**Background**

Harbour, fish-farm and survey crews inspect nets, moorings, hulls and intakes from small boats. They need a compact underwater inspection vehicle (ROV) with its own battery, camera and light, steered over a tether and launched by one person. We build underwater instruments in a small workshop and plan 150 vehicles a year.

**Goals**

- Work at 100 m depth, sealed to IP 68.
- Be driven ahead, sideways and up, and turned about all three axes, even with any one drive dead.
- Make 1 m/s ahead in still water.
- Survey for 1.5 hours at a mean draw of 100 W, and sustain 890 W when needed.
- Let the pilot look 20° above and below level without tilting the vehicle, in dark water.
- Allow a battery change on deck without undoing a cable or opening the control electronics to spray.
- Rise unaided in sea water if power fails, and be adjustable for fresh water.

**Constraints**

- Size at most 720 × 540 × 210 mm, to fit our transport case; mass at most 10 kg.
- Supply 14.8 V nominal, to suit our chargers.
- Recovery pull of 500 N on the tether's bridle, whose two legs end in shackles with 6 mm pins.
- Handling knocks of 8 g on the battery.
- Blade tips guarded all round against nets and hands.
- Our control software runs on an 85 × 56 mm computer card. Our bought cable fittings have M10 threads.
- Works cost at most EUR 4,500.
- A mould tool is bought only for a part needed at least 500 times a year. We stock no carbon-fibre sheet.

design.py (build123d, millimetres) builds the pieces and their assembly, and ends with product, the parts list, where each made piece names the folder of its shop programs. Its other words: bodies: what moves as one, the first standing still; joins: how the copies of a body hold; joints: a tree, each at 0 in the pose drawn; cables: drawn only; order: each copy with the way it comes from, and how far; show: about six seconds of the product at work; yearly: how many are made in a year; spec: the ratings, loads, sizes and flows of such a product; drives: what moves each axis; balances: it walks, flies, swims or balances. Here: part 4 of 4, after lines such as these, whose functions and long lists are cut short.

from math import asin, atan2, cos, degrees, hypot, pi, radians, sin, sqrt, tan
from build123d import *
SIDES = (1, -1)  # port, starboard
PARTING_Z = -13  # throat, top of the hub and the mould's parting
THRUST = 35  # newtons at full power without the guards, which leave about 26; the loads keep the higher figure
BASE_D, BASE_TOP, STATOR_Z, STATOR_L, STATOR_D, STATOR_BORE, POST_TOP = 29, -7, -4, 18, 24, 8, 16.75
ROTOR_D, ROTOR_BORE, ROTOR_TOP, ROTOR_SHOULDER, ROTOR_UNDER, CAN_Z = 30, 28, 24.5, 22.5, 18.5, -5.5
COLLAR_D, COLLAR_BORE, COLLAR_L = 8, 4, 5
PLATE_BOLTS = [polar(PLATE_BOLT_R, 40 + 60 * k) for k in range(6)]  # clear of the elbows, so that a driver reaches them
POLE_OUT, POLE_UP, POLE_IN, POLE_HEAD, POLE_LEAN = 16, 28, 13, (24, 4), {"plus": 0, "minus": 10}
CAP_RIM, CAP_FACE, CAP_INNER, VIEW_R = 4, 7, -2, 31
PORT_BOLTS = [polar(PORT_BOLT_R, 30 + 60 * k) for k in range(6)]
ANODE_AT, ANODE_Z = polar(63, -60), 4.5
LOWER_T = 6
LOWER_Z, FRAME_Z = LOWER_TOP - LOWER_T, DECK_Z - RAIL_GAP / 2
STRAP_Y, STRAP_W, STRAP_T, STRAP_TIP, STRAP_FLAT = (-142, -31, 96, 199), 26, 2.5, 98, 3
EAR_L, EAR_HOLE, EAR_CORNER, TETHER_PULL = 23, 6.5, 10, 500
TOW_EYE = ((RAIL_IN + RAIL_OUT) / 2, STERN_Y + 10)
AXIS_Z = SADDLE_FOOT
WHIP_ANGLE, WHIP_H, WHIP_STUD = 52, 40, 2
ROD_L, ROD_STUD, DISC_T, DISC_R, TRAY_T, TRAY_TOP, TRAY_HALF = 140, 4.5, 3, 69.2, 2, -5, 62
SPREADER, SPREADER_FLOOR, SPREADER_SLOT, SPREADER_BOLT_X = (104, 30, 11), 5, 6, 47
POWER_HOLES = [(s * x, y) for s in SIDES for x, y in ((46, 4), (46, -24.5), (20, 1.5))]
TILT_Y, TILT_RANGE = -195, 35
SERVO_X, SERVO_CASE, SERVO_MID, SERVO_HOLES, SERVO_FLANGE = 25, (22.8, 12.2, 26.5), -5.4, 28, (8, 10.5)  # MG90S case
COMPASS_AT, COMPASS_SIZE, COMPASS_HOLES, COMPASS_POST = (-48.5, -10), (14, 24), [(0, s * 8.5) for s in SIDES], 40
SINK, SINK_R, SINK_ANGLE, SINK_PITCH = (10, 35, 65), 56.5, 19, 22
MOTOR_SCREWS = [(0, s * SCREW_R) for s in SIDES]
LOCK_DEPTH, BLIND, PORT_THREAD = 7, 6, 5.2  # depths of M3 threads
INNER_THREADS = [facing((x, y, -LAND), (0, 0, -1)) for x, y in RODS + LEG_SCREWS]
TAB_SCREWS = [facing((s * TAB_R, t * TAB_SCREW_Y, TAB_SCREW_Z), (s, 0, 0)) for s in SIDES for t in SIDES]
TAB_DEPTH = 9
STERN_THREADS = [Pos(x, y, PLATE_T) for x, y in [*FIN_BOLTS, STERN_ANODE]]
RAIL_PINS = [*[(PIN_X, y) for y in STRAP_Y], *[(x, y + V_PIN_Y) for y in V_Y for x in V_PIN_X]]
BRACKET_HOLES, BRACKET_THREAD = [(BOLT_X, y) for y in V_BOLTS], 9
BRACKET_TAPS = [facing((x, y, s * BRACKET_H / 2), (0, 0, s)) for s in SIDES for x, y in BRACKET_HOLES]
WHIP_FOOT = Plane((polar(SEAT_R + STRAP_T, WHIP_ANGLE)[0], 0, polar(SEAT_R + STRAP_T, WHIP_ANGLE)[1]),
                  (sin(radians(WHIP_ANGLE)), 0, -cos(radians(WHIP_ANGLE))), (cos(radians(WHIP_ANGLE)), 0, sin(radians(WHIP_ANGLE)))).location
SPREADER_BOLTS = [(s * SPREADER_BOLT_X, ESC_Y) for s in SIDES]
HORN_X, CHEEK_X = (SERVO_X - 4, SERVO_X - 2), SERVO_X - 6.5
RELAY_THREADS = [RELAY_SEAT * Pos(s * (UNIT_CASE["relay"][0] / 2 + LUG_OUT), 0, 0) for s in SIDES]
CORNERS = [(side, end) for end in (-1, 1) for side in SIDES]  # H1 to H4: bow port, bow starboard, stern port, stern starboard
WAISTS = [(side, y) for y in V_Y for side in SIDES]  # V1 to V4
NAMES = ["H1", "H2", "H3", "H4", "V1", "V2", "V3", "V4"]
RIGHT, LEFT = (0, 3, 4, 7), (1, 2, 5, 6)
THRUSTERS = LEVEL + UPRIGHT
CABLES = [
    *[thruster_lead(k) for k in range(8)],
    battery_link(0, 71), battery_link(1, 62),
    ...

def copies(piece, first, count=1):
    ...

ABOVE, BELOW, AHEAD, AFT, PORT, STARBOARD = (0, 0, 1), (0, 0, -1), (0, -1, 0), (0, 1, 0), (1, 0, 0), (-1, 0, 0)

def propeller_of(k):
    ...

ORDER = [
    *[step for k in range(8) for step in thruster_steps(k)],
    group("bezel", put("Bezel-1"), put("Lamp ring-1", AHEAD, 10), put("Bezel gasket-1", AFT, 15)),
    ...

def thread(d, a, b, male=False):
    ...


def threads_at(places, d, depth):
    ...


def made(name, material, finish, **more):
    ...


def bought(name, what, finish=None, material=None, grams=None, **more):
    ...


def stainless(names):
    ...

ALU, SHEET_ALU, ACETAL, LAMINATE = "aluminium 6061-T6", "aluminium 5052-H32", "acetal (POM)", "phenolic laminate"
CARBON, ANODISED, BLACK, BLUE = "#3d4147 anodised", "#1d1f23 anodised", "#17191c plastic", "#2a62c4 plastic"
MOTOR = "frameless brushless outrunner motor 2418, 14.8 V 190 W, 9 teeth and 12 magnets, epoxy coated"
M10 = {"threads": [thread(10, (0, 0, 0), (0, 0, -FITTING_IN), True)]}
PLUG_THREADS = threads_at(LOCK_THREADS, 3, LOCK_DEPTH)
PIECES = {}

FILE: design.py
for entry in (
    made("Duct", "PC-ABS", "#24272b plastic"), made("Nose cone", "ASA", BLUE), made("Tail cone", "ASA", BLUE),
    made("Right propeller", "PC", BLACK), made("Left propeller", "PC", BLACK), made("Tail guard", "PC", BLACK), made("Cone ring", SHEET_ALU, "aluminium"),
    made("Motor base", ALU, ANODISED, threads=threads_at([Pos(x, y, BASE_TOP) for x, y in MOTOR_SCREWS], 3, BASE_TOP - PARTING_Z)),
    made("Rotor base", ALU, ANODISED, threads=threads_at([Pos(x, y, ROTOR_TOP) for x, y in MOTOR_SCREWS], 3, ROTOR_TOP - ROTOR_UNDER)),
    made("Shaft", "stainless steel 316", "stainless steel"),
    made("Deck rail", LAMINATE, "#3d4147 plastic"), made("Lower rail", LAMINATE, BLACK),
    *[made(name, LAMINATE, "#3d4147 plastic") for name in ("Arm plate", "Mirrored arm plate", "Bracket plate")],
    made("Lower arm", ACETAL, BLACK), made("End block", ACETAL, BLACK), made("Thruster bracket", ACETAL, BLACK, threads=threads_at(BRACKET_TAPS, 3, BRACKET_THREAD)),
    made("Corner spacer", "HDPE", BLACK), made("Saddle", "HDPE", BLACK), made("Trim weight", "stainless steel 316", "#1d1f23 paint"),
    made("Strap", SHEET_ALU, CARBON), made("Whip strap", SHEET_ALU, CARBON, threads=threads_at([WHIP_FOOT], WHIP_STUD, STRAP_T)),
    made("Front tube", ALU, CARBON), made("Rear tube", ALU, CARBON),
    made("Front cap", ALU, CARBON, threads=PLUG_THREADS + threads_at([Pos(x, y, CAP_FACE) for x, y in PORT_BOLTS], 3, PORT_THREAD) + threads_at([Pos(*ANODE_AT, ANODE_Z)], 3, BLIND)),
    made("Flange", ALU, CARBON, threads=PLUG_THREADS + threads_at([*[Pos(x, y, 0) for x, y in PLATE_BOLTS], *INNER_THREADS], 3, BLIND)),
    made("Stern cap", ALU, CARBON, threads=PLUG_THREADS + threads_at(STERN_THREADS, 3, LOCK_DEPTH)), made("Cable plate", ALU, ANODISED), made("Battery plate", ALU, ANODISED),
    made("Window", "acrylic", "clear"), made("Port ring", ALU, "#a3141f anodised", threads=threads_at(TAB_SCREWS, 2, TAB_DEPTH)),
    made("Bezel gasket", "rubber EPDM", "black rubber"), made("Bezel", "PA12", "#eceff2 plastic"), made("Fin", SHEET_ALU, ANODISED),
    made("Tray plate", SHEET_ALU, "aluminium"), made("Front disc", ACETAL, BLACK), made("Battery gate", SHEET_ALU, "aluminium"),
    made("Heat spreader", ALU, "aluminium", threads=threads_at([Pos(x, 0, SPREADER[2]) for x, _ in SPREADER_BOLTS], 3, SPREADER[2])),
    made("Relay sink", ALU, "aluminium", threads=threads_at(RELAY_THREADS, 3, SINK[0])),
    made("Power board", "FR4", "green"), made("Controller board", "FR4", "green"),
    *[made(name, "PA12", "grey plastic") for name in ("Servo bracket", "Camera cradle", "Battery lid")], made("Battery cradle", "ASA", "grey plastic"),
    bought("Stator", MOTOR, "copper", "electrical steel M270-35A", 50),
    bought("Magnet ring", MOTOR, "nickel", "stainless steel 430", 32),
    bought("Sleeve bearing", "flanged underwater sleeve bearing 4 x 5.5 x 6, fibre-filled PPS with PTFE, grooved flange, water lubricated, PV 3", "#55595e plastic", "PPS-GF40", 0.18),
    bought("Potting", "marine polyurethane potting resin, which bonds to the lead's polyurethane jacket", BLACK, "resin", 1.8),
    bought("Lead clip", "nylon P-clip for a 5 mm cable, 8 wide", BLACK, "PA6", 0.4),
    bought("Collar", "shaft collar DIN 705 A4", "stainless steel", "stainless steel 316", 1.4, threads=[thread(2.5, (-4, 0, COLLAR_L / 2), (-2, 0, COLLAR_L / 2))]),
    bought("Arm pin", "half-length grooved pin ISO 8741 4 x 16", "stainless steel", "stainless steel 316", 1.6),
    bought("Frame pin", "half-length grooved pin ISO 8741 4 x 10", "stainless steel", "stainless steel 316", 1),
    bought("Key pin", "half-length grooved pin ISO 8741 3 x 6", "stainless steel", "stainless steel 316", 0.3),
    bought("Gate foam", "self-adhesive foam strip 60 x 15 x 3", "black rubber", "foam", 0.3),
    bought("Pad insert", "INSERT M3x4"), bought("Gate insert", "INSERT M3x4"), bought("Low standoff", "STANDOFF M2.5x6"), bought("High standoff", "STANDOFF M3x8"),
    *[bought(name, what, "black rubber", "rubber NBR") for name, what in (
        ("Radial seal", "ORING 130x3.5"), ("Plate seal", "ORING 105x2"), ("Window seal", "ORING 69x2"), ("Fitting seal", "ORING 10.5x2"), ("Elbow seal", "ORING 16.5x2"))],
    bought("Strap liner", "self-adhesive ribbed EPDM tape 25 x 1.5", "black rubber", "rubber EPDM", 6),
    bought("Saddle liner", "self-adhesive ribbed EPDM tape 12 x 1.5", "black rubber", "rubber EPDM", 3.5),
    bought("Foot pad", "closed-cell EPDM sponge washer 18 x 5.3 x 3", "black rubber", "foam", 0.1),
    bought("Strap bumper", "self-adhesive rubber bumper 17 x 12 x 2.5", "black rubber", "rubber EPDM", 0.5),
    bought("Label", "blank self-adhesive type label 40 x 34", "white plastic", "PET", 0.3),
    bought("Lamp ring", "potted COB LED ring lamp 90 mm, constant current 0.7 A, 6.7 W", "#e3d23c plastic", "PC", 6),
    bought("Anode", "zinc pencil anode on a steel M3 stud", "zinc", "zinc", 3, threads=[thread(3, (0, 0, 0), (0, 0, -4.5), True)]),
    bought("Whip", "potted 2.4 GHz whip antenna with a swivel base on an M2 stud", BLACK, "TPU", 2, threads=[thread(WHIP_STUD, (0, 0, 0), (0, 0, -STRAP_T), True)]),
    bought("Penetrator", "compression cable penetrator M10 with a seal to suit its cable, 300 m", "aluminium", ALU, 7, **M10),
    bought("Wet connector", "wet-mate bulkhead connector M10 with its plug, 3 poles 20 A", "stainless steel", "stainless steel 316", 24, **M10),
    bought("Elbow", "potted elbow penetrator M16 x 1.5 for one 16 mm2 core, 300 m, sold moulded onto its link", "aluminium", ALU, 32, threads=[thread(16, (0, 0, 0), (0, 0, -POLE_IN), True)]),
    bought("Elbow nut", "gland locknut M16 x 1.5", "aluminium", ALU, 1.6, threads=[thread(16, (0, 0, 0), (0, 0, 4))]),
    bought("Signal elbow", "elbow bulkhead connector M10 with its locking plug, 5 poles", "aluminium", ALU, 12, **M10),
    bought("Vent plug", "housing vent M10 with a pressure relief valve", "aluminium", ALU, 9, **M10),
    bought("Depth sensor", "depth sensor 30 bar M10, I2C 3.3 V", "#a3141f anodised", ALU, 8, **M10),
    bought("Tether socket", "wet-mate elbow tether socket M10 with blanking cap, 2 poles", BLACK, ALU, 15, **M10),
    bought("Main switch", "sealed rotary switch M10, 30 V 5 A", "aluminium", ALU, 11, **M10),
    bought("Fitting nut", "ISO4035 M10", "aluminium", ALU),
    bought("Tray rod", f"hexagon standoff M3 x {ROD_L}, male and female", "#2a62c4 anodised", ALU, 10,
           threads=[thread(3, (0, 0, ROD_L), (0, 0, ROD_L - 8)), thread(3, (0, 0, 0), (0, 0, -ROD_STUD), True)]),
    bought("Board spacer", "nylon spacer 5 x 2.7 x 12", "white plastic", "PA6", 0.2), bought("Grommet", "rubber grommet 4 x 7 x 2", "black rubber", "rubber EPDM", 0.3),
    bought("Speed controller", "reversing brushless speed controller 16.8 V 30 A, with XT30 and JST plugs", "#1f7fd0 plastic", "FR4", 10),
    bought("Computer", "Raspberry Pi Compute Module 4 with U.FL antenna socket, on a carrier in the Pi 4 outline, 5 V 4 W", "#1d7a3c plastic", "FR4", 46),
    bought("Camera plug", "right-angle USB-A plug of the camera's lead", BLACK, "PVC", 4), bought("Network plug", "RJ45 plug of the modem's patch lead", "clear", "PC", 2),
    bought("Tether modem", "power-line Ethernet tether modem 5 V 1.5 W", "#1d4f9a plastic", "FR4", 14),
    bought("Compass", "three-axis magnetometer module, I2C 3.3 V, with a JST socket", "#1d4f9a plastic", "FR4", 1.5),
    bought("Compass post", f"nylon hexagon standoff M3 x {COMPASS_POST}, female at both ends", "white plastic", "PA6", 1.1,
           threads=[thread(3, (0, 0, 0), (0, 0, 8)), thread(3, (0, 0, COMPASS_POST), (0, 0, COMPASS_POST - 8))]),
    bought("Leak probe", "self-adhesive sponge leak probe 3.3 V", "orange plastic", "PET", 1),
    bought("Camera", "1080p USB board camera with CS lens, 5 V 1 W", BLACK, "PC", 28),
    bought("Servo case", "metal-gear micro servo MG90S 5 V 0.2 N m", "#2b2f6b plastic", "ABS", 12),
    bought("Servo output", "metal-gear micro servo MG90S 5 V 0.2 N m", "white plastic", "PA6", 1.5, threads=[thread(2, (HORN_X[0], 0, 0), (HORN_X[0] + 6, 0, 0))]),
    bought("Battery", "lithium-ion battery pack 4S3P of tabless 21700 cells, 14.8 V 12 Ah 135 A, with protection board, thermistor and a touch-proof blind-mate plug with female contacts", "#2f8fd6 plastic", "PVC", 920),
    bought("Pack socket", "hooded blind-mate housing for 2 power pins and 2 signal pins", "#e0b423 plastic", "PA6", 10),
    bought("Socket contact", "floating 6 mm contact pin with a screw terminal, 150 A", "brass", "copper", 9),
    bought("Signal contact", "floating 1.5 mm crimp contact pin", "brass", "copper", 0.5),
    bought("Current sensor", "Hall current sensor 200 A, ring type, 3.3 V", "#1f4f9a plastic", "PBT-GF30", 8),
    bought("Relay", "solid-state DC relay 150 A, 2 milliohms at most, on an insulated aluminium base, control 16 V 0.1 W", BLACK, "PBT-GF30", 65),
    bought("Fuse", "MIDI fuse 150 A in its holder", "#b8332a plastic", "PA6", 50),
    bought("Coil fuse", "mini blade fuse 2 A in its holder", "#b8332a plastic", "PA6", 6),
    # set screws and screws that go into tapped metal have a nylon locking patch, which these names leave out
    stainless({"Shaft clip": "DIN6799 2.3", "Gate screw": "ISO7380 M3x6", "Strap bolt": "ISO7380 M5x50", "Strap nut": "ISO7040 M5", "Root bolt": "ISO7380 M4x45", "Root nut": "ISO10511 M4",
               "Arm bolt": "ISO7380 M4x45", "Arm nut": "ISO10511 M4", "Upper bracket screw": "ISO7380 M3x12", "Lower bracket screw": "ISO7380 M3x12",
               "Weight bolt": "ISO4017 M4x60", "Weight washer": "ISO7089 M4", "Weight nut": "ISO10511 M4", "Leg screw": "ISO4762 M3x35",
               "Pad screw": "ISO4762 M3x10", "Propeller screw": "ISO4762 M3x10", "Motor screw": "ISO4762 M3x30",
               "Collar screw": "ISO4026 M2.5x3", "Lock screw": "ISO7380 M3x8", "Plate screw": "ISO7380 M3x10", "Fin screw": "ISO7380 M3x8",
               "Port screw": "ISO4762 M3x8", "Bezel screw": "ISO4762 M2x8", "Disc screw": "ISO7380 M3x8", "Spreader screw": "ISO7380 M3x8",
               "Board screw": "ISO7380 M3x6", "Stack screw": "ISO4762 M2.5x20", "Modem screw": "ISO4762 M2.5x6", "Horn screw": "ISO4762 M2x8",
               "Cradle screw": "ISO4762 M3x8", "Bracket screw": "TAPPING 2.9x9.5", "Lid screw": "TAPPING 2.9x9.5", "Unit screw": "TAPPING 2.9x9.5",
               "Sink screw": "ISO4762 M3x35", "Relay screw": "ISO4762 M3x10", "Compass screw": "ISO7380 M3x8", "Clip screw": "TAPPING 2.9x9.5",
               "Servo screw": "TAPPING 2.2x9.5", "Camera screw": "TAPPING 2.2x6.5"}),
):
    PIECES.update(entry)


def spin(surge=0, yaw=0, heave=0, roll=0):
    """Turns of each propeller so far, for so much of each motion."""
    shares = [-end * surge + side * end * yaw for side, end in CORNERS] + [heave + side * roll for side, _ in WAISTS]
    return {name: 360 * share * (1 if k in RIGHT else -1) for k, (name, share) in enumerate(zip(NAMES, shares))}


product = {
    "name": "Twin-hull eight-thruster underwater ROV",
    "yearly": 150,
    "pieces": PIECES,
    "bodies": {"frame": ["Lower rail-1"],
               **{f"rotor {name}": [f"Rotor base-{k + 1}", f"Magnet ring-{k + 1}", f"Shaft-{k + 1}", f"Shaft clip-{k + 1}", f"Collar-{k + 1}", f"Collar screw-{k + 1}", propeller_of(k),
                                    f"Cone ring-{2 * k + 2}", *copies("Propeller screw", 2 * k + 1, 2)] for k, name in enumerate(NAMES)},
               "camera": ["Servo output-1", "Camera cradle-1", "Horn screw-1", "Camera-1", *copies("Camera screw", 1, 4)]},
    "joins": [*[join for n in range(1, 9) for join in (
                  [f"Shaft-{n}", f"Rotor base-{n}", "press"], [f"Magnet ring-{n}", f"Rotor base-{n}", "glue"], [f"Stator-{n}", f"Motor base-{n}", "glue"],
                  [f"Potting-{n}", f"Motor base-{n}", "glue"],
                  [f"Tail cone-{n}", f"Duct-{n}", "snap"], [f"Tail cone-{n}", f"Tail guard-{n}", "snap"], [f"Speed controller-{n}", "Heat spreader-1", "glue"], [f"Low standoff-{n}", "Tray plate-1", "press"],
                  *[[sleeve, f"Motor base-{n}", "press"] for sleeve in copies("Sleeve bearing", 2 * n - 1, 2)],
                  *[[insert, f"Duct-{n}", "press"] for insert in copies("Pad insert", 4 * n - 3, 4)])],
              *[[f"{liner}-{n}", "Front tube-1" if n < 3 else "Rear tube-1", "glue"] for n in range(1, 5) for liner in ("Saddle liner", "Strap liner")],
              *[[pin, f"Lower rail-{k + 1}", "press"] for k in range(2) for pin in copies("Frame pin", len(RAIL_PINS) * k + 1, len(RAIL_PINS))],
              *[[contact, "Pack socket-1", "press"] for piece in ("Socket contact", "Signal contact") for contact in copies(piece, 1, 2)],
              ["Key pin-1", "Stern cap-1", "press"], ["Camera plug-1", "Computer-1", "press"], ["Network plug-1", "Computer-1", "press"],
              *[[standoff, "Tray plate-1", "press"] for standoff in copies("High standoff", 1, len(POWER_HOLES))],
              ["Lamp ring-1", "Bezel-1", "glue"], ["Label-1", "Rear tube-1", "glue"], ["Leak probe-1", "Flange-1", "glue"], ["Leak probe-2", "Battery cradle-1", "glue"],
              *[[pin, f"Lower arm-{k + 1}", "press"] for k in range(4) for pin in copies("Arm pin", 3 * k + 1, 3)],
              *[[insert, "Battery cradle-1", "press"] for insert in copies("Gate insert", 1, 2)],
              ["Bezel gasket-1", "Bezel-1", "glue"], ["Strap bumper-1", "Strap-1", "glue"], ["Gate foam-1", "Battery gate-1", "glue"]],
    "joints": [*[{"name": name, "type": "hinge", "on": "frame", "moves": f"rotor {name}", "at": list(plane.origin), "axis": list(plane.z_dir)}
                 for name, plane in zip(NAMES, THRUSTERS)],
               {"name": "tilt", "type": "hinge", "on": "frame", "moves": "camera", "at": [SERVO_X, TILT_Y, AXIS_Z], "axis": [1, 0, 0], "range": [-TILT_RANGE, TILT_RANGE]}],
    # 190 W in, 140 W at the shaft: 0.3 N m at 4500 rpm
    "drives": [*[{"joint": name, "by": [f"Stator-{k + 1}", f"Magnet ring-{k + 1}"], "rated": 0.3, "peak": 0.38, "speed": 27000} for k, name in enumerate(NAMES)],
               {"joint": "tilt", "by": ["Servo case-1", "Servo output-1"], "rated": 0.07, "peak": 0.2, "speed": 400}],
    "balances": True,  # it swims
    "cables": CABLES,
    "order": ORDER,
    "show": [{"light": True, "seconds": 0.3},
             {"move": {**spin(heave=-3), "tilt": TILT_RANGE}, "seconds": 1.4},
             {"move": {**spin(4, 0, -4), "tilt": 0}, "seconds": 1.6},
             {"move": {**spin(4, 3, -4, 1), "tilt": -TILT_RANGE}, "seconds": 1.5},
             {"move": {**spin(6, 3, 0, 1), "tilt": 0}, "seconds": 1.5}],
    "spec": {"grams": 9000, "volts": 14.8, "watts": 890, "ip": 68,
             "loads": [{"on": f"Duct-{k + 1}", "newtons": THRUST, "way": [round(-c, 3) for c in THRUSTERS[k].z_dir]} for k in (0, 4)]
             + [{"on": f"Lower rail-{k + 1}", "at": [side * TOW_EYE[0], TOW_EYE[1], AXIS_Z + LOWER_Z + LOWER_T / 2], "newtons": TETHER_PULL / 2, "way": list(AFT)}
                for k, side in enumerate(SIDES)]},
}
